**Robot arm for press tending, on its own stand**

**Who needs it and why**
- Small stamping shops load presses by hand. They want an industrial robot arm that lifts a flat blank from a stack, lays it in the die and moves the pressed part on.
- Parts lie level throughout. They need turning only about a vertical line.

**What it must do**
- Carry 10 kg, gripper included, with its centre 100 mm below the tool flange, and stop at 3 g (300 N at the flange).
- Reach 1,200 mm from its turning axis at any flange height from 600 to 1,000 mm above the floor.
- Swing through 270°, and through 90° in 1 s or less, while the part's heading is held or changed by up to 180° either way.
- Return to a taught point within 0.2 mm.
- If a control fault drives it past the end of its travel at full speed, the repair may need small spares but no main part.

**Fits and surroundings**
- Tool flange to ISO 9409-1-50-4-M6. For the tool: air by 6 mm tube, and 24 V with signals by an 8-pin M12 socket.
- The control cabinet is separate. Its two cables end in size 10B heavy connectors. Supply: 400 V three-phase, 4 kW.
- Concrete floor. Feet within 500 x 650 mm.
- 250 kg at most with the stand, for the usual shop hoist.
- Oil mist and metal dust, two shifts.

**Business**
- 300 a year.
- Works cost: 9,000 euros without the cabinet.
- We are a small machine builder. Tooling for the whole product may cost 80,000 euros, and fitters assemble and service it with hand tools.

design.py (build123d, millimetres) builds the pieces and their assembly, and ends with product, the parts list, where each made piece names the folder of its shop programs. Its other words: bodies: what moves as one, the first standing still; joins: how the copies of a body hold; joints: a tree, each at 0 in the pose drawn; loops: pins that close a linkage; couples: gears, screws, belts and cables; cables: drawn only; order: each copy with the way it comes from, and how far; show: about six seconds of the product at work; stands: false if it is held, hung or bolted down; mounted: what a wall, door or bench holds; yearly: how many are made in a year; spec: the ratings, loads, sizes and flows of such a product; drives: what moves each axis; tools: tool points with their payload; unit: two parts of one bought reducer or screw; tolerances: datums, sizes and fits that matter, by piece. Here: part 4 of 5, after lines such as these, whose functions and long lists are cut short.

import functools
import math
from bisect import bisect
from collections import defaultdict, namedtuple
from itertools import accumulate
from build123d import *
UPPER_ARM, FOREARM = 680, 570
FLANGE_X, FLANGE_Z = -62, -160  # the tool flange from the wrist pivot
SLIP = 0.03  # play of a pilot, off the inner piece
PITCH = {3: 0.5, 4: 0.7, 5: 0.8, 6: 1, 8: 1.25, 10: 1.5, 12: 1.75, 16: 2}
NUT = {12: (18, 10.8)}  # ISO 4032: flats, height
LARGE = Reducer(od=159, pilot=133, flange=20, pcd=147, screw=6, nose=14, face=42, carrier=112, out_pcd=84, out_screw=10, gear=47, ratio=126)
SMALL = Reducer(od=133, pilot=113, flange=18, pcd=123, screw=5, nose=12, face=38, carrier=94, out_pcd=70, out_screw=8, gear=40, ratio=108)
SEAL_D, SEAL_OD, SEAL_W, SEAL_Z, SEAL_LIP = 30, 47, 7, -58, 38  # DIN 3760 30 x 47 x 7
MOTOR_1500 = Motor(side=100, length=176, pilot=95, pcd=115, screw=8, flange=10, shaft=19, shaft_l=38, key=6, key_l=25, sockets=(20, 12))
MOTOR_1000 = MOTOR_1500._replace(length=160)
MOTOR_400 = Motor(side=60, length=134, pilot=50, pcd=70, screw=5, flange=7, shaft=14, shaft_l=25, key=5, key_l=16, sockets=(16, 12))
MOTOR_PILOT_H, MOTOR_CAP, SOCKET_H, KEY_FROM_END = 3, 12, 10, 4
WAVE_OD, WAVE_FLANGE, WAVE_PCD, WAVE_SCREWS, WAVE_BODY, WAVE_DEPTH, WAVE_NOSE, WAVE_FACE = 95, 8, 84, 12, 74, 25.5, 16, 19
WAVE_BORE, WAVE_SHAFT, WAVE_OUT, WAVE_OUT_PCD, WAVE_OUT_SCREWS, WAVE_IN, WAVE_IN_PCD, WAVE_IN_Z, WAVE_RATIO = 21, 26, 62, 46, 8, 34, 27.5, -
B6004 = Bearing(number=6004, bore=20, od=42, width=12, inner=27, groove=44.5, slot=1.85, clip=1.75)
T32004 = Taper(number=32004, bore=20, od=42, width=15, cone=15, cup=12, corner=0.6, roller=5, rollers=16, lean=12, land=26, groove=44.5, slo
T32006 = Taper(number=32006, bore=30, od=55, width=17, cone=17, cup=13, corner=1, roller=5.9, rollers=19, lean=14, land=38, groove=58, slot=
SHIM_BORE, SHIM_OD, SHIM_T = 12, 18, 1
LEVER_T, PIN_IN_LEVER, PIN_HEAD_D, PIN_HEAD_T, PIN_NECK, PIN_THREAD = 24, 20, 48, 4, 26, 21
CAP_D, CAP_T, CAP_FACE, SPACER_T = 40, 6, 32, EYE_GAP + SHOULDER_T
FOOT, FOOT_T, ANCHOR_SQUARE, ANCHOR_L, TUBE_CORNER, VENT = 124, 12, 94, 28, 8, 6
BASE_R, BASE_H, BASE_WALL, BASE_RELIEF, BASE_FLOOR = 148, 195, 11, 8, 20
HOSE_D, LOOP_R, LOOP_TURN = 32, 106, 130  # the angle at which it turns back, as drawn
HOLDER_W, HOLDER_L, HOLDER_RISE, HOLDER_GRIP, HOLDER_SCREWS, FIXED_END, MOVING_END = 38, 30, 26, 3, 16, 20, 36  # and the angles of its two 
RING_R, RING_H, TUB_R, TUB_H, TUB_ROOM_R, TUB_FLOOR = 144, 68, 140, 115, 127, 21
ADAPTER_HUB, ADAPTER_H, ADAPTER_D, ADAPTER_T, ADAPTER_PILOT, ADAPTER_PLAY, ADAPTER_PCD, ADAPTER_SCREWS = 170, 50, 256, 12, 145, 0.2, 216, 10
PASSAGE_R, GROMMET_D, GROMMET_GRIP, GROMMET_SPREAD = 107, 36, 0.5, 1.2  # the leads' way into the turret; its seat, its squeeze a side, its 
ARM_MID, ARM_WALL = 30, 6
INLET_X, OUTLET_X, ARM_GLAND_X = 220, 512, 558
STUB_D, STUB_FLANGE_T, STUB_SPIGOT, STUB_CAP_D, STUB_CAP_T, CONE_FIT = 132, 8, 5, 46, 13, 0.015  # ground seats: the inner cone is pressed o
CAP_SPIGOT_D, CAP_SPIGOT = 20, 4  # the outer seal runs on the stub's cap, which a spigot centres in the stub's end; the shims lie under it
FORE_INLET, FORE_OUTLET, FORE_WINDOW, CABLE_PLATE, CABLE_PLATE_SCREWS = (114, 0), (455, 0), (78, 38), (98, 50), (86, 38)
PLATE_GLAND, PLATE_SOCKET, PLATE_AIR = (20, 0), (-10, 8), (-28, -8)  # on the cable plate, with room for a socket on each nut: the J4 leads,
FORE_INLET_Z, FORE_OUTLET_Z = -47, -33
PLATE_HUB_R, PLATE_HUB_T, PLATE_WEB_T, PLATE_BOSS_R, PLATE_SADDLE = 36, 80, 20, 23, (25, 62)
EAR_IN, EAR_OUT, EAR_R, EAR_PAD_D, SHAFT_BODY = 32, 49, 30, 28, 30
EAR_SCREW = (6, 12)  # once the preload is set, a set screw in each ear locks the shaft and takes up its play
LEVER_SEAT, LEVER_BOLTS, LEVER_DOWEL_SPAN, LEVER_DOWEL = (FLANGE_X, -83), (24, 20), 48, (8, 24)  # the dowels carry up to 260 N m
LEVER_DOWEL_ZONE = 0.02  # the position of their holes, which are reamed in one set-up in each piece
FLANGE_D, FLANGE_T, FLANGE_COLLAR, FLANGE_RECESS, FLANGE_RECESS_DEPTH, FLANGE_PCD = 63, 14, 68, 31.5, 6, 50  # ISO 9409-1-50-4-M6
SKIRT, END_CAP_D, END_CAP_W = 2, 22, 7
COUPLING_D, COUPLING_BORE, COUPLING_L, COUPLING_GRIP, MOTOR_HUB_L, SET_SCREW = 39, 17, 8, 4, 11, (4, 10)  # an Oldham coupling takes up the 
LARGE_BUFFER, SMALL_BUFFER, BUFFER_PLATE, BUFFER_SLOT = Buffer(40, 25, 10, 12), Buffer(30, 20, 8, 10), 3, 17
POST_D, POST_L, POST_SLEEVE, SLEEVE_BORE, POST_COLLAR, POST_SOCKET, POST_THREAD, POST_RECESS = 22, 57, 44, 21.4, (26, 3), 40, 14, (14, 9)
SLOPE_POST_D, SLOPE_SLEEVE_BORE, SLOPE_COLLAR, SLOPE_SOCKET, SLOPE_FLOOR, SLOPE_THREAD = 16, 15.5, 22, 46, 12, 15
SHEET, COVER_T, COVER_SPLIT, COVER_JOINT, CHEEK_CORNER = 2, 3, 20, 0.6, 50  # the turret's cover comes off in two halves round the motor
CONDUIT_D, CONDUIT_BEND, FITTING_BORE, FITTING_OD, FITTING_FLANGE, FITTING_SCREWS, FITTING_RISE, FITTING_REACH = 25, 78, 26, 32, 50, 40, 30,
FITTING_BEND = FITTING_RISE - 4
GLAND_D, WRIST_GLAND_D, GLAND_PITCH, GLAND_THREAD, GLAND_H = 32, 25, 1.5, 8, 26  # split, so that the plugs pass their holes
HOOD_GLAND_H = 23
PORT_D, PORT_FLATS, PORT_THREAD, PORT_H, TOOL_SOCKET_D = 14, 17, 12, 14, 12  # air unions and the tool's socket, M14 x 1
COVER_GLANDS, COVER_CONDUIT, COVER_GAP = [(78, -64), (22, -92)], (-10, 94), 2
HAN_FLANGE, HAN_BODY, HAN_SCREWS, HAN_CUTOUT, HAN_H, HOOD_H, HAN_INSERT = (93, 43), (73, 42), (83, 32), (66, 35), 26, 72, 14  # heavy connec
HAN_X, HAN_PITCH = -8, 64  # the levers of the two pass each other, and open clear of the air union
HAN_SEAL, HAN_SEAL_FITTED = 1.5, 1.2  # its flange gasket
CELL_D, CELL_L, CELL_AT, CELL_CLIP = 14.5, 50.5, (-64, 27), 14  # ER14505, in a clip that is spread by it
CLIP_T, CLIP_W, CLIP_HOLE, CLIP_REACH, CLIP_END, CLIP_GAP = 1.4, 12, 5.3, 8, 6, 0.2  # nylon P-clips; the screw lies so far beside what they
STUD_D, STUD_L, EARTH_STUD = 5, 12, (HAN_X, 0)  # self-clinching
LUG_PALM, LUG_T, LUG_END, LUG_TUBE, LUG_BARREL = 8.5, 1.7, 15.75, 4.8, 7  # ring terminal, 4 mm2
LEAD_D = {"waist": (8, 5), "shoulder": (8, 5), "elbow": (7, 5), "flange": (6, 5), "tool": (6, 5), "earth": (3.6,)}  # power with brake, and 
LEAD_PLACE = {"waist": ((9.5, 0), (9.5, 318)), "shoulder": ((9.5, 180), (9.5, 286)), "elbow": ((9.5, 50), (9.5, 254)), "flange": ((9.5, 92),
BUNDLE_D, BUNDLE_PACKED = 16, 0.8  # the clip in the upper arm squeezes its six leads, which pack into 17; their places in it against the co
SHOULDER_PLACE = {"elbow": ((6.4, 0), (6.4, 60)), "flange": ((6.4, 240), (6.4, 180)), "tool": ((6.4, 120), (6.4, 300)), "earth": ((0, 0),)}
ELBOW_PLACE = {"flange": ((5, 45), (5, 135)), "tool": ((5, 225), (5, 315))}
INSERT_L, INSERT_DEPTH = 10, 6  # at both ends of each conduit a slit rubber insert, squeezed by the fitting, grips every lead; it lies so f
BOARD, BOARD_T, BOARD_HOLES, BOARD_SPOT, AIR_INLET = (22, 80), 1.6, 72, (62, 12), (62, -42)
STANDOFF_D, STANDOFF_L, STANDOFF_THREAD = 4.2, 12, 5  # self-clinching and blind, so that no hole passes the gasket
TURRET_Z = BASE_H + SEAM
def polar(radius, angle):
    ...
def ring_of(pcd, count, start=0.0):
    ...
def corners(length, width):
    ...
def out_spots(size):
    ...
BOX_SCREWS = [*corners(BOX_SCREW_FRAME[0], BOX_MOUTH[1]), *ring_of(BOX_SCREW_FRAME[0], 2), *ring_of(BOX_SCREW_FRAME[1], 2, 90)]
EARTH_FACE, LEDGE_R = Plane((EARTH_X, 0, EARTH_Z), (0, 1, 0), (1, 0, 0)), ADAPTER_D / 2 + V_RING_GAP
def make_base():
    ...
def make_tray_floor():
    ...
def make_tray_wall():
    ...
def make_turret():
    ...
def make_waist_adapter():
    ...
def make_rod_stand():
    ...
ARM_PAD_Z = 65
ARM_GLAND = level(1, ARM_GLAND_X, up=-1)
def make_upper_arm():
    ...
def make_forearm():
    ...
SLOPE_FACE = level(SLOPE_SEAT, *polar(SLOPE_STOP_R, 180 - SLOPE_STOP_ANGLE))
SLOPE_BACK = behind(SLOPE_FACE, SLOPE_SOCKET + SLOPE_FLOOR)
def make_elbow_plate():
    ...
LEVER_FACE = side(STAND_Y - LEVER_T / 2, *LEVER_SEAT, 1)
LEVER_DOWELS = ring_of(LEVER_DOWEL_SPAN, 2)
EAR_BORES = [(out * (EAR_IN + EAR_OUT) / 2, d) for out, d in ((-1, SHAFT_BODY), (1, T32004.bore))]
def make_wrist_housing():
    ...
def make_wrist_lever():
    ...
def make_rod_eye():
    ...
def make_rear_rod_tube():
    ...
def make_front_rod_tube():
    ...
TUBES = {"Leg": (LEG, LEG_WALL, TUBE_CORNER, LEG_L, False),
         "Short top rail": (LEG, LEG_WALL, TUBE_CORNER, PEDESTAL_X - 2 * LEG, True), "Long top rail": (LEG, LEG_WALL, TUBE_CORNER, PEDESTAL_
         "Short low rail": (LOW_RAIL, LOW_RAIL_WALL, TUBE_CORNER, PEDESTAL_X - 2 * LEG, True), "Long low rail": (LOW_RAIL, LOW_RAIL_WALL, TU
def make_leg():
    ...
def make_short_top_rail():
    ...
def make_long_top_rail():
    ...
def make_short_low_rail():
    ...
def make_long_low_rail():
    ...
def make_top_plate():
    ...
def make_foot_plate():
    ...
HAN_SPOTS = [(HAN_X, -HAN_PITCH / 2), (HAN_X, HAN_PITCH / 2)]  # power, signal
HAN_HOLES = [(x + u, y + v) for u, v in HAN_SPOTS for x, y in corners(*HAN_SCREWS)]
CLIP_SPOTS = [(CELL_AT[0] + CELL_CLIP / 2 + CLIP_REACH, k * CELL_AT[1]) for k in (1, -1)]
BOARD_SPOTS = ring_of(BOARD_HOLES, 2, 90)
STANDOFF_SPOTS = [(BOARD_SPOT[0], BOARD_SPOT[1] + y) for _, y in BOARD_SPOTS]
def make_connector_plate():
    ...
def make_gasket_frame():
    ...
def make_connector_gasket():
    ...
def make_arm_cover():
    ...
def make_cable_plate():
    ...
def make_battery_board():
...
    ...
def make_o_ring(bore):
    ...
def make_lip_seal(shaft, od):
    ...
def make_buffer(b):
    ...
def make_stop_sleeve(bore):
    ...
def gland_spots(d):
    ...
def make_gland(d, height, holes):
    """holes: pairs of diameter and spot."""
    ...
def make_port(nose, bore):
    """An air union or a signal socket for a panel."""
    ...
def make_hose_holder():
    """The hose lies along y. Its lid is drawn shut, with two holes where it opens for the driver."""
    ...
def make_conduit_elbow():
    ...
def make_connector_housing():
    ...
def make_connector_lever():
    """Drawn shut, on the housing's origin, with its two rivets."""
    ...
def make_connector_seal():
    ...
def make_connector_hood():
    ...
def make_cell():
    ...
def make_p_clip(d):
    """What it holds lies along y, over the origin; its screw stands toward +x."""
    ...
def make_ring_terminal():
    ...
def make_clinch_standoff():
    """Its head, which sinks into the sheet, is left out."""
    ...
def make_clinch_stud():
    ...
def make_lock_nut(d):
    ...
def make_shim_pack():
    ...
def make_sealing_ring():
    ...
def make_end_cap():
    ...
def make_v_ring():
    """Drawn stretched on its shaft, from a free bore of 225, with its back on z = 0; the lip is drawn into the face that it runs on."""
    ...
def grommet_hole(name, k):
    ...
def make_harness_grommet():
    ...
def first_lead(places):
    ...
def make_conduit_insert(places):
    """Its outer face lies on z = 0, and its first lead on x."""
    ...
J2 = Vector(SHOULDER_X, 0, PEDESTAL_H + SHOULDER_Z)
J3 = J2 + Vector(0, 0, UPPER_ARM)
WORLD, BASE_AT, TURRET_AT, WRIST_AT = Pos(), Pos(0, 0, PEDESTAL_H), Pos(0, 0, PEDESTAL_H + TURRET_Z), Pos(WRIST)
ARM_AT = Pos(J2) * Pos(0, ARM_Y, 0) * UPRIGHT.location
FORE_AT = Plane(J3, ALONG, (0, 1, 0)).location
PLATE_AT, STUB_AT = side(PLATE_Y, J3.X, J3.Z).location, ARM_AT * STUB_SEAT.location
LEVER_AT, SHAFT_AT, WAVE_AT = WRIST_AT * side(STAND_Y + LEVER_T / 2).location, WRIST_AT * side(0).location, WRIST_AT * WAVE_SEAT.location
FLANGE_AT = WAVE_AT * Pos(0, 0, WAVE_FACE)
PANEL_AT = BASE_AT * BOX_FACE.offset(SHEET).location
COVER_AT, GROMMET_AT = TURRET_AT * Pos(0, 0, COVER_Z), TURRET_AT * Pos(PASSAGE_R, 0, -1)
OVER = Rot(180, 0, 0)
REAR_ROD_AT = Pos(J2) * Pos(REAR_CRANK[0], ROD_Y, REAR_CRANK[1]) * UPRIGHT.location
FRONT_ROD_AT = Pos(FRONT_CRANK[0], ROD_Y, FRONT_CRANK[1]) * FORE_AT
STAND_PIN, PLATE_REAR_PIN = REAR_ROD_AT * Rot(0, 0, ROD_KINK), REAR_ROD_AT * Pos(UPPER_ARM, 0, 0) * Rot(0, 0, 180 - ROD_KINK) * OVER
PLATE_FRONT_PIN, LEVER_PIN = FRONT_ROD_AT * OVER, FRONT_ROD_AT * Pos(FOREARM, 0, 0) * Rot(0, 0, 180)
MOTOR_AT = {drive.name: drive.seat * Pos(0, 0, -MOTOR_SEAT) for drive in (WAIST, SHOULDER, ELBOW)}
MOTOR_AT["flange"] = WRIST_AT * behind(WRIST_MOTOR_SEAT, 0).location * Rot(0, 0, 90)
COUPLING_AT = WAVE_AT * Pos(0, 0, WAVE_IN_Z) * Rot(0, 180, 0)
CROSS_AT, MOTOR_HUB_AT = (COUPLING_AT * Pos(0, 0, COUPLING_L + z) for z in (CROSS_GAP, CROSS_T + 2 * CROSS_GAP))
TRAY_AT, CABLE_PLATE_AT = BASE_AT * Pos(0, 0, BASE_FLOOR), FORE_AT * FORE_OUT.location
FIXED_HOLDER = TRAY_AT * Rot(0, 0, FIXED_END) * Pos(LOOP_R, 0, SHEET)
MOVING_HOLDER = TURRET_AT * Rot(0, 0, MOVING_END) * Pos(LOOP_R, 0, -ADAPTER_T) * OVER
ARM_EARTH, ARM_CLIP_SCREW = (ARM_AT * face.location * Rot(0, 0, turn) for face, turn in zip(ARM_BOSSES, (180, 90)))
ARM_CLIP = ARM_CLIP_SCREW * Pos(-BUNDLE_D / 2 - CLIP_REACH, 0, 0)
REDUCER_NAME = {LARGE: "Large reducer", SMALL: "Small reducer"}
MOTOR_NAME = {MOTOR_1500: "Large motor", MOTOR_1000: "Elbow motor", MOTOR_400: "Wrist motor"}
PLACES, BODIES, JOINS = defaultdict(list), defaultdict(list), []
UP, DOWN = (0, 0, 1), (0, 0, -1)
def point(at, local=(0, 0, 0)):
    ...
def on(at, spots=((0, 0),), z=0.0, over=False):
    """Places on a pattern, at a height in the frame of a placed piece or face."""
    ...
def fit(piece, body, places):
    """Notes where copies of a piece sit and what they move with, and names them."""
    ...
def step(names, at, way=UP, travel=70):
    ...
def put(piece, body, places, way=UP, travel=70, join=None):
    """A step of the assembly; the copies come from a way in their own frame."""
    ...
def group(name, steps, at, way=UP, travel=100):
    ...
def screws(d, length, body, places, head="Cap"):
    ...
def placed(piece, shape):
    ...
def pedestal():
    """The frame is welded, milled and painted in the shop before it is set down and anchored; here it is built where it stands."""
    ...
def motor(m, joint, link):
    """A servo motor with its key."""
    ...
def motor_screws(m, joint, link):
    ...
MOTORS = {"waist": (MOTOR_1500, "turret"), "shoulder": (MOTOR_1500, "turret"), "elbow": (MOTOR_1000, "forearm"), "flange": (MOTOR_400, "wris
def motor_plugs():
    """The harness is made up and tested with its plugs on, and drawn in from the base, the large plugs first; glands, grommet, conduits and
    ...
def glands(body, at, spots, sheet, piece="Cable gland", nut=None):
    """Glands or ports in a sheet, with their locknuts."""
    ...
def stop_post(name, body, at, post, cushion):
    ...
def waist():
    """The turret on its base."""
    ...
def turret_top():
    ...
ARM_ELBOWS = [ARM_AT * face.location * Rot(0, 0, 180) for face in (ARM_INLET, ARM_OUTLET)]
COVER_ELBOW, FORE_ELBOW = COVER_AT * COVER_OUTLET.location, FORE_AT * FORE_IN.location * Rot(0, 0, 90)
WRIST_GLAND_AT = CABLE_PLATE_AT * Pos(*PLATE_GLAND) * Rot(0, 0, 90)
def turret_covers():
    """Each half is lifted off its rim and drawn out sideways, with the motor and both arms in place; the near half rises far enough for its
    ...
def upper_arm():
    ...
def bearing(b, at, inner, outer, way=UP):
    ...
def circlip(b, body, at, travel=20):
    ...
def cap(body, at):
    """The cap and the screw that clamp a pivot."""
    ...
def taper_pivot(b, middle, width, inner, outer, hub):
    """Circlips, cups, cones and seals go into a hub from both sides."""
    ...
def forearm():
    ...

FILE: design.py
def wrist():
    unit = fit("Wave housing", "wrist", [WAVE_AT]) + fit("Wave output", "flange", [WAVE_AT]) + fit("Wave input", "flange rotor", [WAVE_AT * Rot(0, 0, 90)])
    wave = step(unit, WAVE_AT) + put("Wrist coupling", "flange rotor", [COUPLING_AT]) + screws(3, 8, "flange rotor", on(COUPLING_AT, COUPLING_HOLES[1].spots, COUPLING_GRIP))
    wave += put("Cross disc", "flange rotor", [CROSS_AT], travel=20)
    steps = put("Wrist housing", "wrist", [WRIST_AT]) + group("wave", wave, WAVE_AT) + screws(3, 16, "wrist", on(WAVE_AT, ring_of(WAVE_PCD, WAVE_SCREWS), WAVE_FLANGE))
    steps += put("Tool flange", "flange", [FLANGE_AT]) + screws(4, 12, "flange", on(FLANGE_AT, FLANGE_HOLES[1].spots, FLANGE_GRIP))
    steps += put("End cap", "flange", on(FLANGE_AT, z=FLANGE_T - FLANGE_RECESS_DEPTH), travel=20, join=("Tool flange-1", "press"))
    drive = motor(MOTOR_400, "flange", "wrist") + put("Motor hub", "flange rotor", [MOTOR_HUB_AT], DOWN, 40)
    for hole, tip in zip(SET_HOLES, (key_at(MOTOR_400).origin.Y + MOTOR_400.key, MOTOR_400.shaft / 2)):
        drive += screws(*SET_SCREW, "flange rotor", on(MOTOR_HUB_AT * hole.face.location, z=tip + SET_SCREW[1] - COUPLING_D / 2), "Set")
    steps += group("wrist motor", drive, MOTOR_AT["flange"], DOWN, 120) + motor_screws(MOTOR_400, "flange", "wrist")
    seat = WRIST_AT * LEVER_FACE.location
    steps += put("Dowel {}x{}".format(*LEVER_DOWEL), "wrist", on(seat, LEVER_DOWELS, -LEVER_DOWEL[1] / 2), join=("Wrist housing-1", "press")) + put("Wrist lever", "wrist", [LEVER_AT], DOWN)
    steps += screws(6, 35, "wrist", on(seat, corners(*LEVER_BOLTS), LEVER_T))
    steps = put("Seal sleeve", "wrist", on(SHAFT_AT, z=TIP_FROM - SLEEVE_L), DOWN) + group("wrist", steps, WRIST_AT, (-1, 0, 0))
    steps += put("Wrist shaft", "wrist", [SHAFT_AT], travel=110) + put("Shim pack", "wrist", on(SHAFT_AT, z=SHAFT_END, over=True), travel=10)
    steps += cap("wrist", *on(SHAFT_AT, z=-EAR_OUT, over=True))
    return steps + screws(*EAR_SCREW, "wrist", [WRIST_AT * Pos(0, y, (d - SLIP) / 2 + EAR_SCREW[1]) for y, d in EAR_BORES], "Set")


def rod(name, tube, tube_at, *ends):
    """A welded rod with bearings and pins; ends: a pin's place and the link that holds it."""
    steps = put(tube, name, [tube_at])
    for at, link in ends:
        steps += put("Rod eye", name, [at], (-1, 0, 0), join=(f"{tube}-1", "weld"))
    for at, link in ends:
        steps += [s for k in range(2) for s in bearing(B6004, *on(at, z=BEARINGS_FROM + k * B6004.width), link, name)] + circlip(B6004, name, *on(at, z=BEARINGS_TO))
        steps += put("Rod pin", link, [at]) + put("Pivot spacer", link, on(at, z=BEARINGS_FROM - SPACER_T), DOWN)
    return group(name, steps, WORLD, (0, 1, 0))


def levelling():
    steps = rod("rear rod", "Rear rod tube", REAR_ROD_AT, (STAND_PIN, "turret"), (PLATE_REAR_PIN, "elbow plate"))
    steps += cap("turret", *on(STAND_PIN, z=LEVER_FROM, over=True))
    steps += rod("front rod", "Front rod tube", FRONT_ROD_AT * Pos(FOREARM / 2, 0, 0) * Rot(-90, 0, 0), (PLATE_FRONT_PIN, "elbow plate"), (LEVER_PIN, "wrist"))
    steps += cap("wrist", *on(LEVER_PIN, z=LEVER_FROM, over=True))
    middle, end = (STUB_AT * Pos(0, 0, STUB_FROM + k * STUB_SPAN / 2) for k in (1, 2))
    plate = put("Elbow plate", "elbow plate", [PLATE_AT]) + taper_pivot(T32006, middle, PLATE_HUB_T, "upper arm", "elbow plate", "Elbow plate-1")
    plate += stop_post("slope stop", "elbow plate", PLATE_AT * SLOPE_FACE.location, "Slope post", "Slope sleeve") + screws(8, 25, "elbow plate", [PLATE_AT * SLOPE_BACK.location])
    steps += group("elbow plate", plate, STUB_AT)
    JOINS.append([f"Bearing {T32006.number} inner-1", "Elbow stub-1", "press"])
    steps += put("Shim pack", "upper arm", on(end, z=-CAP_SPIGOT - SHIM_T), travel=15) + put("Stub cap", "upper arm", [end], travel=20) + screws(10, 30, "upper arm", on(end, z=STUB_CAP_T), "Button")
    return steps + [s for at in (PLATE_REAR_PIN, PLATE_FRONT_PIN) for s in cap("elbow plate", *on(at, z=LEVER_FROM, over=True))]


CLIPS_AT = on(PANEL_AT, [(CELL_AT[0], y) for _, y in CLIP_SPOTS], over=True)
CELLS_AT = [at * Pos(0, 0, CELL_CLIP / 2 + CLIP_T) * Rot(90, 0, 0) for at in CLIPS_AT]
BOARD_AT = PANEL_AT * Pos(*BOARD_SPOT, SHEET - STANDOFF_L) * Rot(0, 180, 0)
HANS_AT = on(PANEL_AT, HAN_SPOTS, SHEET + HAN_SEAL_FITTED)
PLATE_EARTH, BASE_EARTH = *on(PANEL_AT, [EARTH_STUD], over=True), BASE_AT * EARTH_FACE.location * Rot(0, 0, 180)


def connector_plate():
    """Studs and standoffs are clinched: the sheet flows into a groove under their heads."""
    steps = put("Connector plate", "base", [PANEL_AT]) + put("Clinch stud", "base", on(PANEL_AT, [*CLIP_SPOTS, EARTH_STUD], SHEET, True), DOWN, 20, join=("Connector plate-1", "press"))
    steps += put("Standoff", "base", on(PANEL_AT, STANDOFF_SPOTS, SHEET, True), DOWN, 20, join=("Connector plate-1", "press"))
    steps += put("Connector seal", "base", on(PANEL_AT, HAN_SPOTS, SHEET)) + put("Connector housing", "base", HANS_AT)
    steps += screws(4, 14, "base", on(PANEL_AT, HAN_HOLES, SHEET + HAN_SEAL_FITTED + 4)) + put("Lock nut M4", "base", on(PANEL_AT, HAN_HOLES, 0, True))
    for k, (clip, cell) in enumerate(zip(CLIPS_AT, CELLS_AT), 1):
        steps += group(f"cell {k}", put("Cell clip", "base", [clip]) + put("Cell", "base", [cell], join=(f"Cell clip-{k}", "clamp")), clip)
    steps += put("Ring terminal", "base", [PLATE_EARTH]) + put("Lock nut M5", "base", [*on(PANEL_AT, CLIP_SPOTS, -2 * CLIP_T - CLIP_GAP, True), *on(PLATE_EARTH, z=LUG_T)])
    steps += glands("base", PANEL_AT, [AIR_INLET], SHEET, "Air union", "Panel nut")
    steps += put("Battery board", "base", [BOARD_AT]) + screws(3, 6, "base", on(BOARD_AT, BOARD_SPOTS, BOARD_T), "Button")
    inside = put("Ring terminal", "base", [BASE_EARTH], travel=140) + screws(5, 10, "base", on(BASE_EARTH, z=LUG_T), "Button")
    inside += put("Gasket frame", "base", on(PANEL_AT, z=-SHEET)) + put("Connector gasket", "base", on(PANEL_AT, z=-SHEET))
    steps = inside + group("connector plate", steps, PANEL_AT) + screws(5, 12, "base", on(PANEL_AT, BOX_SCREWS, SHEET), "Button") + put("Connector hood", "base", HANS_AT)
    return steps + [s for turn in (0, 180) for s in put("Connector lever", "base", [at * Rot(0, 0, turn) for at in HANS_AT], (1, 0, 0), 45)]


# ================================================================ Cables; a way is a list of corners, each a body, a point, perhaps a radius, and how far a bundle is spread there
def way(body, at, *points, radius=0, spread=1):
    return [(body, (at * Pos(p)).position, radius, spread) for p in points]


def lane(bends, across, offset):
    """The way of one lead in a bundle: beside the middle line, by an offset across and square to it."""
    runs = [(b[1] - a[1]).normalized() for a, b in zip(bends, bends[1:])]
    shift, moved = Vector(across) * offset[0] + runs[0].cross(Vector(across)) * offset[1], []
    for (body, p, radius, spread), before, after in zip(bends, [runs[0], *runs], [*runs, runs[-1]]):
        mitre, inward = (before + after).normalized(), after - before * after.dot(before)
        if radius and inward.length > 1e-6:
            radius -= spread * shift.dot(inward.normalized())
        moved.append((body, p + (shift - before * (shift.dot(mitre) / before.dot(mitre))) * spread, radius, 1))
        shift -= mitre * 2 * shift.dot(mitre)
    return moved


def cable(d, bends, finish="black rubber", bend=4.5):
    """Rounds each corner with its own radius or bend x d, as far as the straights beside it allow."""
    bodies, points, radii, _ = zip(*bends)
    runs = [b - a for a, b in zip(points, points[1:])]
    wanted = [0, *((r or bend * d) * math.tan(math.radians(a.get_angle(b)) / 2) for a, b, r in zip(runs, runs[1:], radii[1:])), 0]
    shares = [min(1, 0.97 * run.length / (a + b + 1e-6)) for run, a, b in zip(runs, wanted, wanted[1:])]
    through = [(bodies[0], points[0], runs[0])]
    for k in range(1, len(runs)):
        cut = wanted[k] * min(shares[k - 1], shares[k])
        ends = [(bodies[k], points[k] - runs[k - 1].normalized() * cut, runs[k - 1]), (bodies[k], points[k] + runs[k].normalized() * cut, runs[k])]
        through += [end for end in ends if (end[1] - through[-1][1]).length > d / 2][:1 + (cut > d / 4)]
    through.append((bodies[-1], points[-1], runs[-1]))
    return {"d": d, "finish": finish, "through": [[body, [round(v, 2) for v in p], [round(v, 4) for v in run.normalized()]] for body, p, run in through]}


LEAD_RISE = {"waist": (70, 46), "shoulder": (66, 40), "elbow": (58, 44), "flange": (54, 42), "tool": (50, 48), "earth": (46,)}  # where each bends away above the grommet
LEAD_FINISH = {("tool", 0): "blue plastic", ("earth", 0): "green plastic"}
LOOP_LOW, LOOP_HIGH, LOOP_HELD = BASE_FLOOR + SHEET + HOSE_D / 2, TURRET_Z - ADAPTER_T - HOLDER_RISE, BASE_FLOOR + SHEET + HOLDER_RISE
LOOP_BEND, BIGHT_X, BIGHT_Y = (LOOP_HIGH - LOOP_LOW) / 2, 170, -64


def loop_point(angle):
    """On the spring hose's turn, from its top (0) to its bottom (180)."""
    up, along = polar(LOOP_BEND / math.cos(math.radians(15)), angle)
    return *polar(LOOP_R, LOOP_TURN + math.degrees(along / LOOP_R)), LOOP_LOW + LOOP_BEND + up


def loop_run(start, end, z):
    """Three corners round the column, between two angles."""
    half = (end - start) / 6
    return way("base", BASE_AT, *[(*polar(LOOP_R / math.cos(math.radians(half)), start + k * half), z) for k in (1, 3, 5)], radius=LOOP_R)


HOSE = way("turret", MOVING_HOLDER, (0, HOLDER_L / 2 + 2, HOLDER_RISE)) + loop_run(MOVING_END, LOOP_TURN, LOOP_HIGH) + way("base", BASE_AT, *map(loop_point, range(15, 180, 30)), radius=LOOP_BEND)
HOSE += loop_run(LOOP_TURN, FIXED_END, LOOP_LOW)[:2] + loop_run(LOOP_TURN, FIXED_END, LOOP_HELD)[2:] + way("base", FIXED_HOLDER, (0, -HOLDER_L / 2 - 2, HOLDER_RISE))
# Between the fixed holder and the plugs lies a bight, so that the plate can be drawn out
BASE_LOOP = way("turret", TURRET_AT, (PASSAGE_R, 0, 0), (PASSAGE_R, 0, LOOP_HIGH - TURRET_Z)) + way("turret", MOVING_HOLDER, (0, HOLDER_L / 2 + 4, HOLDER_RISE)) + HOSE[1:-1]
BASE_LOOP += way("base", FIXED_HOLDER, (0, -HOLDER_L / 2 - 12, HOLDER_RISE)) + way("base", BASE_AT, (LOOP_R - 14, BIGHT_Y, LOOP_LOW + 2), (BIGHT_X, BIGHT_Y, LOOP_LOW + 44), (BIGHT_X, 6, LOOP_LOW + 44))
TUB_WAY = way("turret", TURRET_AT, (68, 14, 56), (52, 58, 62)) + way("turret", TURRET_AT, (*COVER_CONDUIT, 62), spread=GROMMET_SPREAD)
FITTINGS = (("turret", COVER_ELBOW), *zip(["upper arm"] * 2, ARM_ELBOWS), ("forearm", FORE_ELBOW))
COVER_MOUTH, INLET_MOUTH, OUTLET_MOUTH, FORE_MOUTH = (way(body, at, (FITTING_REACH, 0, FITTING_RISE), spread=GROMMET_SPREAD) for body, at in FITTINGS)
COVER_BEND, INLET_BEND, OUTLET_BEND, FORE_BEND = (way(body, at, (0, 0, FITTING_RISE), radius=FITTING_BEND, spread=GROMMET_SPREAD) for body, at in FITTINGS)
SHOULDER_BIGHT = way("turret", COVER_ELBOW, (FITTING_REACH + 54, 0, FITTING_RISE), radius=CONDUIT_BEND) + way("turret", Pos(J2), (22, 230, -70), (-50, 198, 20), radius=CONDUIT_BEND)
SHOULDER_BIGHT = COVER_MOUTH + SHOULDER_BIGHT + way("upper arm", ARM_ELBOWS[0], (FITTING_REACH + 54, 0, FITTING_RISE), radius=CONDUIT_BEND) + INLET_MOUTH
ELBOW_BIGHT = way("upper arm", Pos(J3), (12, 26, -366), (-84, -172, -366), radius=CONDUIT_BEND) + way("forearm", FORE_ELBOW, (FITTING_REACH + 30, 0, FITTING_RISE), radius=CONDUIT_BEND)
ELBOW_BIGHT = OUTLET_MOUTH + ELBOW_BIGHT + FORE_MOUTH
INTO_ARM = TUB_WAY + COVER_BEND + SHOULDER_BIGHT + INLET_BEND + way("upper arm", ARM_ELBOWS[0], (0, 0, ARM_MID - ARM_PAD_Z))
PAST_CLIP = way("upper arm", ARM_AT, (INLET_X + 45, 0, ARM_MID)) + way("upper arm", ARM_CLIP, (0, 50, CLIP_T + BUNDLE_D / 2), (0, -CLIP_W, CLIP_T + BUNDLE_D / 2), spread=BUNDLE_PACKED)
OUT_OF_ARM = way("upper arm", ARM_ELBOWS[1], (0, 0, 1 - ARM_MID)) + OUTLET_BEND
INTO_FOREARM = FORE_BEND + way("forearm", FORE_ELBOW, (0, 0, FORE_INLET_Z)) + way("forearm", FORE_AT, (FORE_OUTLET[0] - 90, FORE_OUTLET[1], 0))
Conduit = namedtuple("Conduit", "insert bends across places")
SHOULDER_CONDUIT = Conduit("Shoulder insert", INTO_ARM + PAST_CLIP, UP, SHOULDER_PLACE)
ELBOW_CONDUIT = Conduit("Elbow insert", OUT_OF_ARM + ELBOW_BIGHT + INTO_FOREARM, (1, 0, 0), ELBOW_PLACE)


def insert_at(conduit, mouth):
    """An insert's place inside a fitting's mouth, turned so that its holes lie on the leads."""
    k = conduit.bends.index(mouth[0])
    middle, first = mouth[0][1], lane(conduit.bends, conduit.across, polar(*first_lead(conduit.places)))[k][1]
    inside = next(bend[1] for bend in (conduit.bends[k - 1], conduit.bends[k + 1]) if bend[3] == GROMMET_SPREAD)
    return Plane(middle, first - middle, middle - inside).offset(-INSERT_DEPTH).location


def lead(name, k):
    """From the connector plate to a motor's plug (k is 0 for power and 1 for the encoder), to a port for the tool, or to the upper arm's earth screw."""
    n, hole, (radius, angle) = list(LEAD_D).index(name), grommet_hole(name, k), LEAD_PLACE[name][k]
    if (name, k) == ("tool", 0):
        bends = way("base", PANEL_AT, (*AIR_INLET, SHEET - PORT_THREAD), (*AIR_INLET, -40), (0, -30, -44))
    else:
        across = 15 - 8 * min(n, 4)
        bends = way("base", HANS_AT[k], (across, 0, -HAN_INSERT), (across, 0, (4 * n - 58, 3 * n - 49)[k]))
    bends += lane(BASE_LOOP, (1, 0, 0), polar(radius, -angle))[-2:0:-1] + way("turret", GROMMET_AT, (*hole, 0), (*hole, LEAD_RISE[name][k]))
    if name in MOTORS:
        m, link = MOTORS[name]
        plug, end = MOTOR_AT[name] * motor_sockets(m)[k].location, plug_length(m.sockets[k])
    if n < 2:
        gland = COVER_AT * Pos(*COVER_GLANDS[n]) * Pos(*gland_spots(GLAND_D)[k])
        bends += way("turret", gland, (0, 0, -36), (0, 0, 70 - 10 * k))
        if name == "waist":
            bends += way("turret", COVER_AT, (140 - 16 * k, -52, 70 - 10 * k))
        return bends + way("turret", plug, (0, 0, end + (30, 44)[n]), (0, 0, end))
    if name == "earth":
        return bends + INTO_ARM + way("upper arm", ARM_EARTH, (LUG_END + 50, 8, 12), (LUG_END + 20, 0, LUG_TUBE / 2), (LUG_END, 0, LUG_TUBE / 2))
    bends += lane(SHOULDER_CONDUIT.bends, SHOULDER_CONDUIT.across, polar(*SHOULDER_PLACE[name][k]))
    if name == "elbow":
        gland = ARM_AT * ARM_GLAND.location * Rot(0, 0, 90) * Pos(*gland_spots(GLAND_D)[k])
        bends += way("upper arm", gland, (0, 0, -ARM_MID - 7), (0, 0, GLAND_H + 26)) + way("upper arm", Pos(J3), (-52 + 22 * k, -92 - 10 * k, -176 - 14 * k))
        return bends + way("forearm", plug, (0, 0, end + 66), (0, 0, end))
    bends += lane(ELBOW_CONDUIT.bends, ELBOW_CONDUIT.across, polar(*ELBOW_PLACE[name][k]))
    if name == "tool":
        return bends + way("forearm", CABLE_PLATE_AT * Pos(*(PLATE_AIR, PLATE_SOCKET)[k]), (0, 0, FORE_OUTLET_Z - 2), (0, 0, SHEET - PORT_THREAD))
    bends += way("forearm", WRIST_GLAND_AT * Pos(*gland_spots(WRIST_GLAND_D)[k]), (0, 0, FORE_OUTLET_Z - 4), (0, 0, GLAND_H + 26 + 8 * k))
    bends += way("forearm", WRIST_AT, (58, -87 - 8 * k, -4)) + way("wrist", WRIST_AT, (-12, -87 - 8 * k, -98), (FLANGE_X - 2, -87 - 8 * k, -44))
    return bends + way("wrist", plug, (0, 0, end + 24 + 16 * k), (0, 0, end))


BOARD_PLUGS = [(3, y) for y in (-28, -15, -6, 6, 15, 28)]  # a cell at each end, four outlets between them
PLUG_H, CELL_PLUG_H = 8, 10  # JST PH at the outlets and the larger XH on the cells, so that neither fits the other's socket


def backup_leads():
    """Twin leads from the cells to the board, and from its outlets to the encoder leads at the signal insert."""
    leads, x, z = [], CELL_AT[0] + CELL_D / 2, -CELL_D / 2 - CLIP_T - 3
    for cell_y, plug in zip((-1, 1), (BOARD_PLUGS[0], BOARD_PLUGS[-1])):
        y = cell_y * (CELL_AT[1] + CELL_L / 2 - 3)
        leads.append(way("base", PANEL_AT, (x - 1, y, z), (25, y, -24), (42, y - 6 * cell_y, -32)) + way("base", BOARD_AT, (*plug, 22), (*plug, BOARD_T + CELL_PLUG_H)))
    for k, plug in enumerate(BOARD_PLUGS[1:-1]):
        leads.append(way("base", BOARD_AT, (*plug, BOARD_T + PLUG_H), (*plug, 22)) + way("base", HANS_AT[1], (28, 8 * k - 12, -34), (28, 8 * k - 12, -HAN_INSERT)))
    return leads


def earth_leads():
    """From the two earth terminals of the power insert to the plate's stud and to the base's screw; this one lies in a loop, so that the plate comes out by 250 mm."""
    plate, base = (way("base", at, (LUG_END + straight, 0, LUG_TUBE / 2), (LUG_END, 0, LUG_TUBE / 2)) for at, straight in ((PLATE_EARTH, 18), (BASE_EARTH, 34)))
    return [way("base", HANS_AT[0], (28, -6, -HAN_INSERT), (28, -6, -42), (34, HAN_PITCH / 2, -42)) + plate,
            way("base", HANS_AT[0], (28, 6, -HAN_INSERT), (28, 6, -46)) + way("base", PANEL_AT, (70, -12, -52), (70, 52, -52), (-66, 52, -44), (-66, 0, -50)) + base]


def floor_cable(k, d):
    """From a hood, in a loop to the floor and on toward the cabinet."""
    hood = way("base", HANS_AT[k], (0, 0, HOOD_H + HOOD_GLAND_H), (0, 0, HOOD_H + HOOD_GLAND_H + 50))
    return hood + way("base", WORLD, (470, 0, 410 + 30 * k), (590 + 14 * k, 25 + 18 * k, 275 + 14 * k), (545 + 20 * k, 70 + 18 * k, 110), (440 + 26 * k, 150, d / 2), (410 + 26 * k, 300, d / 2), (440 + 26 * k, 520, d / 2))


def air_supply():
    """The tool's air comes with the floor cables."""
    r = LEAD_D["tool"][0] / 2
    return way("base", PANEL_AT, (*AIR_INLET, SHEET + PORT_H), (*AIR_INLET, 130)) + way("base", WORLD, (365, 90, 220), (400, 150, r), (384, 300, r), (414, 520, r))


# Cap screws are of grade 12.9. Every screw goes in with thread-locker, which also seals those in through holes.
ORDER = pedestal() + waist() + turret_top() + upper_arm() + forearm() + wrist() + levelling() + turret_covers() + motor_plugs() + connector_plate()


if __name__ == "__main__":
    assembly = Compound(children=[
        *placed("Foot plate", make_foot_plate()),  # Foot plate
        *placed("Leg", make_leg()),  # Leg
        *placed("Short low rail", make_short_low_rail()),  # Short low rail
        *placed("Long low rail", make_long_low_rail()),  # Long low rail
        *placed("Short top rail", make_short_top_rail()),  # Short top rail
        *placed("Long top rail", make_long_top_rail()),  # Long top rail
        *placed("Top plate", make_top_plate()),  # Top plate
        *placed("Base", make_base()),  # Base

        *placed("Turret", make_turret()),  # Turret
        *placed("Waist adapter", make_waist_adapter()),  # Waist adapter
        *placed("Rod stand", make_rod_stand()),  # Rod stand
        *placed("Upper arm", make_upper_arm()),  # Upper arm
        *placed("Forearm", make_forearm()),  # Forearm
        *placed("Elbow plate", make_elbow_plate()),  # Elbow plate
        *placed("Wrist housing", make_wrist_housing()),  # Wrist housing
        *placed("Wrist lever", make_wrist_lever()),  # Wrist lever
        *placed("Rear rod tube", make_rear_rod_tube()),  # Rear rod tube
        *placed("Front rod tube", make_front_rod_tube()),  # Front rod tube
        *placed("Rod eye", make_rod_eye()),  # Rod eye
        *placed("Rod pin", make_rod_pin()),  # Rod pin
        *placed("Wrist shaft", make_wrist_shaft()),  # Wrist shaft
        *placed("Elbow stub", make_elbow_stub()),  # Elbow stub
        *placed("Pivot cap", make_pivot_cap()),  # Pivot cap
        *placed("Pivot spacer", make_pivot_spacer()),  # Pivot spacer
        *placed("Seal sleeve", make_seal_sleeve()),  # Seal sleeve
        *placed("Stub cap", make_stub_cap()),  # Stub cap
        *placed("Stop post", make_stop_post()),  # Stop post
        *placed("Slope post", make_slope_post()),  # Slope post
        *placed("Tray floor", make_tray_floor()),  # Tray floor
        *placed("Tray wall", make_tray_wall()),  # Tray wall
        *placed("Cross disc", make_cross_disc()),  # Cross disc
        *placed("Motor hub", make_motor_hub()),  # Motor hub
        *placed("Wrist coupling", make_wrist_coupling()),  # Wrist coupling
        *placed("Tool flange", make_tool_flange()),  # Tool flange
        *placed("Near cover", make_near_cover()),  # Near cover
        *placed("Far cover", make_far_cover()),  # Far cover
        *placed("Arm cover", make_arm_cover()),  # Arm cover
        *placed("Cable plate", make_cable_plate()),  # Cable plate
        *placed("Connector plate", make_connector_plate()),  # Connector plate
        *placed("Gasket frame", make_gasket_frame()),  # Gasket frame
        *placed("Connector gasket", make_connector_gasket()),  # Connector gasket
        *placed("Battery board", make_battery_board()),  # Battery board
        *placed("Large reducer case", make_reducer_case(LARGE)),  # Large reducer case
        *placed("Large reducer carrier", make_reducer_carrier(LARGE)),  # Large reducer carrier
        *placed("Large reducer disc", make_reducer_disc(LARGE)),  # Large reducer disc
        *placed("Large reducer crank", make_reducer_crank(LARGE)),  # Large reducer crank
        *placed("Large reducer bearing", make_main_bearing(LARGE)),  # Large reducer bearing
        *placed("Large reducer seal", make_output_seal(LARGE)),  # Large reducer seal
        *placed("Large reducer input gear", make_input_gear()),  # Large reducer input gear
        *placed("Large reducer O-ring", make_o_ring(LARGE.pilot - 2 * CORD)),  # Large reducer O-ring
        *placed("Small reducer case", make_reducer_case(SMALL)),  # Small reducer case
        *placed("Small reducer carrier", make_reducer_carrier(SMALL)),  # Small reducer carrier
        *placed("Small reducer disc", make_reducer_disc(SMALL)),  # Small reducer disc
        *placed("Small reducer crank", make_reducer_crank(SMALL)),  # Small reducer crank
        *placed("Small reducer bearing", make_main_bearing(SMALL)),  # Small reducer bearing
        *placed("Small reducer seal", make_output_seal(SMALL)),  # Small reducer seal
        *placed("Small reducer input gear", make_input_gear()),  # Small reducer input gear
        *placed("Small reducer O-ring", make_o_ring(SMALL.pilot - 2 * CORD)),  # Small reducer O-ring
        *placed("Wave housing", make_wave_housing()),  # Wave housing
        *placed("Wave output", make_wave_output()),  # Wave output
        *placed("Wave input", make_wave_input()),  # Wave input
        *placed("Large motor housing", make_motor_housing(MOTOR_1500)),  # Large motor housing
        *placed("Large motor cap", make_motor_cap(MOTOR_1500)),  # Large motor cap
        *placed("Large motor stator", make_motor_stator(MOTOR_1500)),  # Large motor stator
        *placed("Large motor rotor", make_motor_rotor(MOTOR_1500)),  # Large motor rotor
        *placed("Large motor bearing", make_motor_bearing(MOTOR_1500)),  # Large motor bearing
        *placed("Large motor brake", make_motor_brake(MOTOR_1500)),  # Large motor brake
        *placed("Large motor encoder", make_motor_encoder(MOTOR_1500)),  # Large motor encoder
        *placed("Elbow motor housing", make_motor_housing(MOTOR_1000)),  # Elbow motor housing
        *placed("Elbow motor cap", make_motor_cap(MOTOR_1000)),  # Elbow motor cap
        *placed("Elbow motor stator", make_motor_stator(MOTOR_1000)),  # Elbow motor stator
        *placed("Elbow motor rotor", make_motor_rotor(MOTOR_1000)),  # Elbow motor rotor
        *placed("Elbow motor bearing", make_motor_bearing(MOTOR_1000)),  # Elbow motor bearing
        *placed("Elbow motor brake", make_motor_brake(MOTOR_1000)),  # Elbow motor brake
        *placed("Elbow motor encoder", make_motor_encoder(MOTOR_1000)),  # Elbow motor encoder
        *placed("Wrist motor housing", make_motor_housing(MOTOR_400)),  # Wrist motor housing
        *placed("Wrist motor cap", make_motor_cap(MOTOR_400)),  # Wrist motor cap
        *placed("Wrist motor stator", make_motor_stator(MOTOR_400)),  # Wrist motor stator
        *placed("Wrist motor rotor", make_motor_rotor(MOTOR_400)),  # Wrist motor rotor
        *placed("Wrist motor bearing", make_motor_bearing(MOTOR_400)),  # Wrist motor bearing
        *placed("Wrist motor brake", make_motor_brake(MOTOR_400)),  # Wrist motor brake
        *placed("Wrist motor encoder", make_motor_encoder(MOTOR_400)),  # Wrist motor encoder
        *placed("Motor plug M20", make_motor_plug(20)),  # Motor plug M20
        *placed("Motor plug M16", make_motor_plug(16)),  # Motor plug M16
        *placed("Motor plug M12", make_motor_plug(12)),  # Motor plug M12
        *placed("Key 6x25", make_key(MOTOR_1500)),  # Key 6x25
        *placed("Key 5x16", make_key(MOTOR_400)),  # Key 5x16
        *placed("Bearing 6004 inner", make_inner_ring(B6004)),  # Bearing 6004 inner
        *placed("Bearing 6004 outer", make_outer_ring(B6004)),  # Bearing 6004 outer
        *placed("Bearing 32004 inner", make_cone(T32004)),  # Bearing 32004 inner
        *placed("Bearing 32004 outer", make_cup(T32004)),  # Bearing 32004 outer
        *placed("Bearing 32006 inner", make_cone(T32006)),  # Bearing 32006 inner
        *placed("Bearing 32006 outer", make_cup(T32006)),  # Bearing 32006 outer
        *placed("Shim pack", make_shim_pack()),  # Shim pack
        *placed("Pivot seal 42", make_lip_seal(T32004.land, T32004.od)),  # Pivot seal 42
        *placed("Pivot seal 55", make_lip_seal(T32006.land, T32006.od)),  # Pivot seal 55
        *placed("Circlip 42", make_circlip(B6004)),  # Circlip 42
        *placed("Circlip 55", make_circlip(T32006)),  # Circlip 55
        *placed("Input seal", make_lip_seal(SEAL_D, SEAL_OD)),  # Input seal
        *placed("Face O-ring", make_o_ring(FACE_CORD_D)),  # Face O-ring
        *placed("Taper plug", make_taper_plug()),  # Taper plug
        *placed("V-ring", make_v_ring()),  # V-ring
        *placed("End cap", make_end_cap()),  # End cap
        *placed("Sealing ring", make_sealing_ring()),  # Sealing ring
        *placed("Harness grommet", make_harness_grommet()),  # Harness grommet
        *placed("Shoulder buffer", make_buffer(LARGE_BUFFER)),  # Shoulder buffer
        *placed("Elbow buffer", make_buffer(SMALL_BUFFER)),  # Elbow buffer
        *placed("Stop sleeve", make_stop_sleeve(SLEEVE_BORE)),  # Stop sleeve
        *placed("Slope sleeve", make_stop_sleeve(SLOPE_SLEEVE_BORE)),  # Slope sleeve
        *placed("Cable gland", make_gland(GLAND_D, GLAND_H, zip(LEAD_D["waist"], gland_spots(GLAND_D)))),  # Cable gland
        *placed("Cable gland locknut", hexagon(GLAND_D + 6, 5, GLAND_D)),  # Cable gland locknut
        *placed("Elbow gland", make_gland(GLAND_D, GLAND_H, zip(LEAD_D["elbow"], gland_spots(GLAND_D)))),  # Elbow gland
        *placed("Wrist gland", make_gland(WRIST_GLAND_D, GLAND_H, zip(LEAD_D["flange"], gland_spots(WRIST_GLAND_D)))),  # Wrist gland
        *placed("Wrist gland locknut", hexagon(WRIST_GLAND_D + 5, 5, WRIST_GLAND_D)),  # Wrist gland locknut
        *placed("Air union", make_port(PORT_D - 1, LEAD_D["tool"][0])),  # Air union
        *placed("Tool socket", make_port(TOOL_SOCKET_D + 2, TOOL_SOCKET_D - 4)),  # Tool socket
        *placed("Panel nut", hexagon(PORT_FLATS, 4, PORT_D)),  # Panel nut
        *placed("Hose holder", make_hose_holder()),  # Hose holder
        *placed("Conduit elbow", make_conduit_elbow()),  # Conduit elbow
        *placed("Shoulder insert", make_conduit_insert(SHOULDER_PLACE)),  # Shoulder insert
        *placed("Elbow insert", make_conduit_insert(ELBOW_PLACE)),  # Elbow insert
        *placed("Connector housing", make_connector_housing()),  # Connector housing
        *placed("Connector hood", make_connector_hood()),  # Connector hood
        *placed("Connector lever", make_connector_lever()),  # Connector lever
        *placed("Cell", make_cell()),  # Cell
        *placed("Cell clip", make_p_clip(CELL_CLIP)),  # Cell clip
        *placed("Harness clip", make_p_clip(BUNDLE_D)),  # Harness clip
        *placed("Ring terminal", make_ring_terminal()),  # Ring terminal
        *placed("Clinch stud", make_clinch_stud()),  # Clinch stud
        *placed("Standoff", make_clinch_standoff()),  # Standoff
        *placed("Connector seal", make_connector_seal()),  # Connector seal
        *placed("Floor anchor", make_anchor()),  # Floor anchor
        *placed("Lock nut M4", make_lock_nut(4)),  # Lock nut M4
        *placed("Lock nut M5", make_lock_nut(5)),  # Lock nut M5
        *placed("Nut M12", hexagon(*NUT[12], 12)),  # Nut M12
        *placed("Set screw M4x10", make_set_screw(*SET_SCREW)),  # Set screw M4x10
        *placed("Set screw M6x12", make_set_screw(*EAR_SCREW)),  # Set screw M6x12
        *placed("Cap screw M3x8", make_cap_screw(3, 8)),  # Cap screw M3x8
        *placed("Cap screw M3x16", make_cap_screw(3, 16)),  # Cap screw M3x16
        *placed("Cap screw M4x12", make_cap_screw(4, 12)),  # Cap screw M4x12
        *placed("Cap screw M4x14", make_cap_screw(4, 14)),  # Cap screw M4x14
        *placed("Cap screw M5x16", make_cap_screw(5, 16)),  # Cap screw M5x16
        *placed("Cap screw M5x25", make_cap_screw(5, 25)),  # Cap screw M5x25
        *placed("Cap screw M5x30", make_cap_screw(5, 30)),  # Cap screw M5x30
        *placed("Cap screw M6x20", make_cap_screw(6, 20)),  # Cap screw M6x20
        *placed("Cap screw M6x30", make_cap_screw(6, 30)),  # Cap screw M6x30
        *placed("Cap screw M6x35", make_cap_screw(6, 35)),  # Cap screw M6x35
        *placed("Cap screw M8x25", make_cap_screw(8, 25)),  # Cap screw M8x25
        *placed("Cap screw M8x30", make_cap_screw(8, 30)),  # Cap screw M8x30
        *placed("Cap screw M8x100", make_cap_screw(8, 100)),  # Cap screw M8x100
        *placed("Cap screw M10x35", make_cap_screw(10, 35)),  # Cap screw M10x35
        *placed("Cap screw M16x45", make_cap_screw(16, 45)),  # Cap screw M16x45
        *placed("Button screw M3x6", make_button_screw(3, 6)),  # Button screw M3x6
        *placed("Button screw M4x10", make_button_screw(4, 10)),  # Button screw M4x10
        *placed("Button screw M5x10", make_button_screw(5, 10)),  # Button screw M5x10
        *placed("Button screw M5x12", make_button_screw(5, 12)),  # Button screw M5x12
        *placed("Button screw M10x25", make_button_screw(10, 25)),  # Button screw M10x25
        *placed("Button screw M10x30", make_button_screw(10, 30)),  # Button screw M10x30
        *placed("Washer M12", make_washer(12)),  # Washer M12
        *placed("Washer M16", make_washer(16)),  # Washer M16
        *placed("Dowel 6x16", make_dowel(6, 16)),  # Dowel 6x16
        *placed("Dowel 8x24", make_dowel(8, 24)),  # Dowel 8x24
        *placed("Dowel 10x20", make_dowel(10, 20)),  # Dowel 10x20
    ])


def made(material, finish, **more):
    return {"material": material, "finish": finish, **more}


def bought(name, material, finish, grams, *threads, **more):
    return {"bought": name, "material": material, "finish": finish, "grams": grams, **({"threads": [t for listed in threads for t in listed]} if threads else {}), **more}


def thread(male, d, pitch, at, length, spots=((0, 0),)):
    """Threads that run from a face against its z."""
    return [{"male": male, "d": d, "pitch": pitch, "from": point(place), "to": point(place, (0, 0, -length))} for place in on(at, spots)]


def reducer_pieces(size, name, grams):
    tapped = thread(False, size.out_screw, PITCH[size.out_screw], Pos(0, 0, size.face), OUT_THREAD, out_spots(size))
    parts = {f"{REDUCER_NAME[size]} {part}": bought(name, "steel", "steel", g, *[tapped] * (part == "carrier")) for part, g in zip(("case", "carrier", "disc", "crank", "bearing", "input gear"), grams)}
    return {**parts, f"{REDUCER_NAME[size]} seal": bought(name, "rubber NBR", "black rubber", 15), f"{REDUCER_NAME[size]} O-ring": {"bought": f"ORING {size.pilot - 2 * CORD:g}x{CORD}"}}


def motor_pieces(m, name, body_finish, grams):
    sockets = [t for socket, d in zip(motor_sockets(m), m.sockets) for t in thread(True, d, 1, socket.offset(SOCKET_H).location, SOCKET_H - 1)]
    threads = {"housing": [sockets], "rotor": [thread(False, 5, PITCH[5], Pos(0, 0, m.shaft_l), 14)] * (m is not MOTOR_400)}
    parts = (("housing", "aluminium", body_finish), ("cap", "aluminium", "black paint"), ("stator", "steel", "copper"), ("rotor", "steel", "steel"), ("bearing", "steel", "steel"),
             ("brake", "steel", "blackened steel"), ("encoder", "aluminium", "black plastic"))
    return {f"{MOTOR_NAME[m]} {part}": bought(name, material, finish, g, *threads.get(part, [])) for (part, material, finish), g in zip(parts, grams)}


# A356 is heat-treated to T6, and 42CrMo4 is bought quenched and tempered, for the two stop posts to a yield of 650 to 770 MPa; the material's name doesn't say so
ORANGE, BLUE_GREY, BLACK, AMBER = "#f08300 paint", "#2f3547 paint", "black paint", "#d9820f plastic"
MADE = {"Base": made("ductile iron", ORANGE), "Turret": made("ductile iron", ORANGE), "Rod stand": made("ductile iron", ORANGE),
        "Upper arm": made("ductile iron", ORANGE, threads=thread(False, GLAND_D, GLAND_PITCH, ARM_GLAND.location, GLAND_THREAD + 1)),
        "Waist adapter": made("ductile iron", "cast iron"),
        **{name: made("aluminium A356", ORANGE) for name in ("Forearm", "Elbow plate", "Wrist housing")}, "Wrist lever": made("aluminium 6061-T6", ORANGE),
        **{name: made("mild steel S235", ORANGE) for name in ("Rod eye", "Front rod tube")}, "Rear rod tube": made("structural steel S355", ORANGE),
        **{name: made("mild steel S235", BLUE_GREY) for name in (*TUBES, "Top plate", "Foot plate")},
        **{name: made("steel DC01", BLACK) for name in ("Near cover", "Far cover", "Cable plate", "Tray floor", "Tray wall")}, **{name: made("steel DC01", ORANGE) for name in ("Connector plate", "Gasket frame", "Arm cover")},
        **{name: made("alloy steel 42CrMo4", ORANGE) for name in ("Rod pin", "Wrist shaft", "Stop post", "Slope post")}, "Elbow stub": made("alloy steel 42CrMo4", "blackened steel"),
        **{name: made("steel C45", "blackened steel") for name in ("Pivot cap", "Pivot spacer", "Seal sleeve", "Stub cap", "Wrist coupling", "Motor hub", "Tool flange")},
        "Cross disc": made("acetal (POM)", "white plastic"), "Connector gasket": made("foam", "black rubber"), "Battery board": made("FR4", "green plastic")}
WAVE = f"strain wave reducer size 20 with crossed roller bearing and hollow input, {WAVE_RATIO} to 1, 25 N m"
GLAND = "split cable gland M{} x 1.5 with a slit insert for leads of {} and {} mm, nylon, IP54"
CONNECTOR = "heavy-duty connector size 10B with modular inserts, bulkhead housing with two levers, and hood, 500 V 16 A, IP65"
BOUGHT = {
    **reducer_pieces(LARGE, f"cycloidal reducer, two stages, {LARGE.ratio} to 1, 412 N m", (1900, 2300, 420, 190, 200, 170)),
    **reducer_pieces(SMALL, f"cycloidal reducer, two stages, {SMALL.ratio} to 1, 245 N m", (1100, 1300, 260, 130, 150, 170)),
    **motor_pieces(MOTOR_1500, "AC servo motor 400 V 1500 W, 4.8 N m at 3000 rpm, 4500 rpm at most, with 24 V brake of 8 N m and absolute encoder", BLACK, (1300, 100, 2200, 1100, 60, 700, 80)),
    **motor_pieces(MOTOR_1000, "AC servo motor 400 V 1000 W, 3.2 N m at 3000 rpm, 4500 rpm at most, with 24 V brake of 8 N m and absolute encoder", BLACK, (1200, 100, 1650, 900, 60, 650, 80)),
    **motor_pieces(MOTOR_400, "AC servo motor 400 V 400 W, 1.3 N m at 3000 rpm, 4500 rpm at most, with 24 V brake of 1.5 N m and absolute encoder", "aluminium", (350, 30, 600, 330, 30, 280, 50)),
    "Wave housing": bought(WAVE, "steel", "blackened steel", 938),
    "Wave output": bought(WAVE, "steel", "blackened steel", 276, thread(False, 4, PITCH[4], Pos(0, 0, WAVE_FACE), 6, FLANGE_HOLES[1].spots)),
    "Wave input": bought(WAVE, "steel", "steel", 120, thread(False, 3, PITCH[3], Pos(0, 0, WAVE_IN_Z) * OVER, 5, ring_of(WAVE_IN_PCD, 6))),
    **{f"Motor plug M{d}": bought(f"keyed circular cable plug M{d} x 1, {use}, IP67", "zinc", BLACK, g, thread(False, d, 1, Pos(0, 0, SOCKET_H), SOCKET_H - 1))
       for d, use, g in ((20, "power and brake, 630 V 16 A", 50), (16, "power and brake, 630 V 8 A", 30), (12, "encoder, 8 pins", 18))},
    **{f"Key {m.key}x{m.key_l}": bought(f"parallel key DIN6885 A {m.key} x {m.key} x {m.key_l}, steel C45", "steel", "steel", g) for m, g in ((MOTOR_1500, 7), (MOTOR_400, 3))},
    **{f"Bearing 6004 {ring}": {"bought": "BEARING 6004"} for ring in ("inner", "outer")},
    **{f"Bearing {b.number} {ring}": bought(f"taper roller bearing {b.number}, {b.bore} x {b.od} x {b.width}", "bearing steel 100Cr6", "ground steel", g)
       for b, grams in ((T32004, (65, 33)), (T32006, (114, 56))) for ring, g in zip(("inner", "outer"), grams)},
    **{f"Pivot seal {b.od}": bought(f"rotary shaft seal {b.land} x {b.od} x {SEAL_W}, type A, nbr", "rubber NBR", "black rubber", g) for b, g in ((T32004, 10), (T32006, 15))},
    **{f"Circlip {b.od}": bought(f"bore circlip DIN 472 {b.od} x {b.clip}, groove {b.groove} x {b.slot}", "spring steel", "blackened steel", g, flexible=True) for b, g in ((B6004, 6), (T32006, 8))},
    "Shim pack": bought(f"shim ring {SHIM_BORE} x {SHIM_OD} x {SHIM_T}, steel, DIN 988, made up to suit from rings of 0.025 to 1", "steel", "steel", 1.1),
    "Input seal": bought(f"rotary shaft seal {SEAL_D} x {SEAL_OD} x {SEAL_W}, type A, nbr", "rubber NBR", "black rubber", 12),
    "V-ring": bought("V-ring 250 L for shafts of 235 to 265, NBR", "rubber NBR", "black rubber", 30),
    "End cap": bought(f"end cap seal {END_CAP_D} x {END_CAP_W}, NBR on steel", "rubber NBR", "black rubber", 4),
    "Sealing ring": bought("flat sealing ring DIN 7603 5 x 9 x 1, copper, for M5", "copper", "copper", 0.4),
    "Harness grommet": bought(f"slit multi-cable grommet {GROMMET_D} x {TUB_FLOOR + 1} with eleven holes, strain relief, NBR", "rubber NBR", "black rubber", 16),
    **{name: bought(f"slit multi-cable grommet {FITTING_BORE} x {INSERT_L} with {holes} holes, strain relief for conduit fittings, NBR", "rubber NBR", "black rubber", 5)
       for name, holes in (("Shoulder insert", "seven"), ("Elbow insert", "four"))},
    "Face O-ring": {"bought": f"ORING {FACE_CORD_D}x{CORD}"},
    "Taper plug": bought("taper screw plug DIN906 M10x1, steel, hexagon socket 5", "steel", "zinc steel", 4, thread(True, 10, 1, WORLD, 8)),
    **{name: bought(f"polyurethane buffer {b.d} x {b.height} on a steel plate, 90 Shore A, stud M{b.stud} x {b.stud_l}", "TPU", AMBER, g, thread(True, b.stud, PITCH[b.stud], WORLD, b.stud_l))
       for name, b, g in (("Shoulder buffer", LARGE_BUFFER, 70), ("Elbow buffer", SMALL_BUFFER, 35))},
    **{name: bought(f"polyurethane sleeve {POST_SLEEVE} x {bore} x {SLEEVE_END}, 90 Shore A", "TPU", finish, g)
       for name, bore, finish, g in (("Stop sleeve", SLEEVE_BORE, "#a0281e plastic", 74), ("Slope sleeve", SLOPE_SLEEVE_BORE, AMBER, 85))},
    **{name: bought(GLAND.format(d, *LEAD_D[joint]), "PA6", "black plastic", d, thread(True, d, GLAND_PITCH, WORLD, GLAND_THREAD))
       for name, d, joint in (("Cable gland", GLAND_D, "waist"), ("Elbow gland", GLAND_D, "elbow"), ("Wrist gland", WRIST_GLAND_D, "flange"))},
    **{f"{name} locknut": bought(f"split locknut M{d} x 1.5 for cable glands, nylon", "PA6", "black plastic", 4, thread(False, d, GLAND_PITCH, OVER, 5)) for name, d in (("Cable gland", GLAND_D), ("Wrist gland", WRIST_GLAND_D))},
    "Air union": bought("push-in bulkhead union for 6 mm air tube, M14 x 1, with a seal under its hexagon, 10 bar", "brass", "nickel", 20, thread(True, PORT_D, 1, WORLD, PORT_THREAD)),
    "Tool socket": bought("circular connector M12 A, 8 pins, panel, front mount M14 x 1, 30 V, 2 A", "brass", "nickel", 16, thread(True, PORT_D, 1, WORLD, PORT_THREAD)),
    "Panel nut": bought("panel nut M14 x 1, brass", "brass", "nickel", 3, thread(False, PORT_D, 1, OVER, 4)),
    "Hose holder": bought(f"holder for {HOSE_D} mm hose with retaining rib and snap lid, nylon", "PA6", "black plastic", 20),
    "Conduit elbow": bought("split flanged 90 degree fitting for 25 mm two-part corrugated conduit, nylon", "PA6", "black plastic", 35),
    "Connector housing": bought(CONNECTOR, "aluminium", "light grey paint", 170), "Connector hood": bought(CONNECTOR, "aluminium", "light grey paint", 240),
    "Connector lever": bought(CONNECTOR, "steel", "zinc steel", 30),
    "Connector seal": bought("flange gasket for a heavy-duty connector size 10B, NBR", "rubber NBR", "black rubber", 3),
    "Cell": bought("lithium thionyl chloride primary cell ER14505, 3.6 V, 2.4 Ah, sleeved, with leads and plug", "steel", "#5a3c96 plastic", 19),
    **{name: bought(f"nylon P-clip {d} mm, {CLIP_W} wide, M5, black", "PA6", "black plastic", 2, flexible=True) for name, d in (("Cell clip", CELL_CLIP), ("Harness clip", BUNDLE_D))},
    "Ring terminal": bought("bare ring terminal 4 mm2, M5", "copper", "tin", 1.5), "Clinch stud": {"bought": f"STUD M{STUD_D}x{STUD_L}"},
    "Standoff": bought(f"blind self-clinching standoff, M3, {STANDOFF_L} long, zinc-plated", "steel", "zinc steel", 1.1, thread(False, 3, PITCH[3], Pos(0, 0, STANDOFF_L), STANDOFF_THREAD)),
    "Floor anchor": bought("wedge anchor M12 for concrete", "steel", "zinc steel", 25, thread(True, 12, PITCH[12], Pos(0, 0, ANCHOR_L), ANCHOR_L)),
    **{name: {"bought": f"{standard} {name.split()[-1]}", **({"finish": "blackened steel"} if "screw" in name else {})} for name in PLACES
       for start, standard in (("Cap screw", "ISO4762"), ("Button screw", "ISO7380"), ("Set screw", "ISO4026"), ("Nut", "ISO4032"), ("Lock nut", "ISO10511"), ("Washer", "ISO7089"), ("Dowel", "ISO2338")) if name.startswith(start)},
}


def hinge(name, fixed, moves, at, axis=(0, 1, 0), **more):
    return {"name": name, "type": "hinge", "on": fixed, "moves": moves, "at": point(at), "axis": list(axis), **more}


def lever_dowels(face):
    """The drawing's tolerances for the two dowel holes in a face between wrist housing and lever."""
    return {"features": [{"at": point(face.location, (*spot, -LEVER_DOWEL[1] / 4)), "d": LEVER_DOWEL[0], "size": "H7", "position": LEVER_DOWEL_ZONE} for spot in LEVER_DOWELS]}


ACROSS = [0, 1, 0]
product = {
    "name": "Four-axis press-tending robot arm, 10 kg, on its pedestal",
    "yearly": 300,
    "pieces": {**{name: {"folder": name.lower().replace(" ", "_"), **piece} for name, piece in MADE.items()}, **BOUGHT},
    "bodies": dict(BODIES),
    "joins": JOINS,
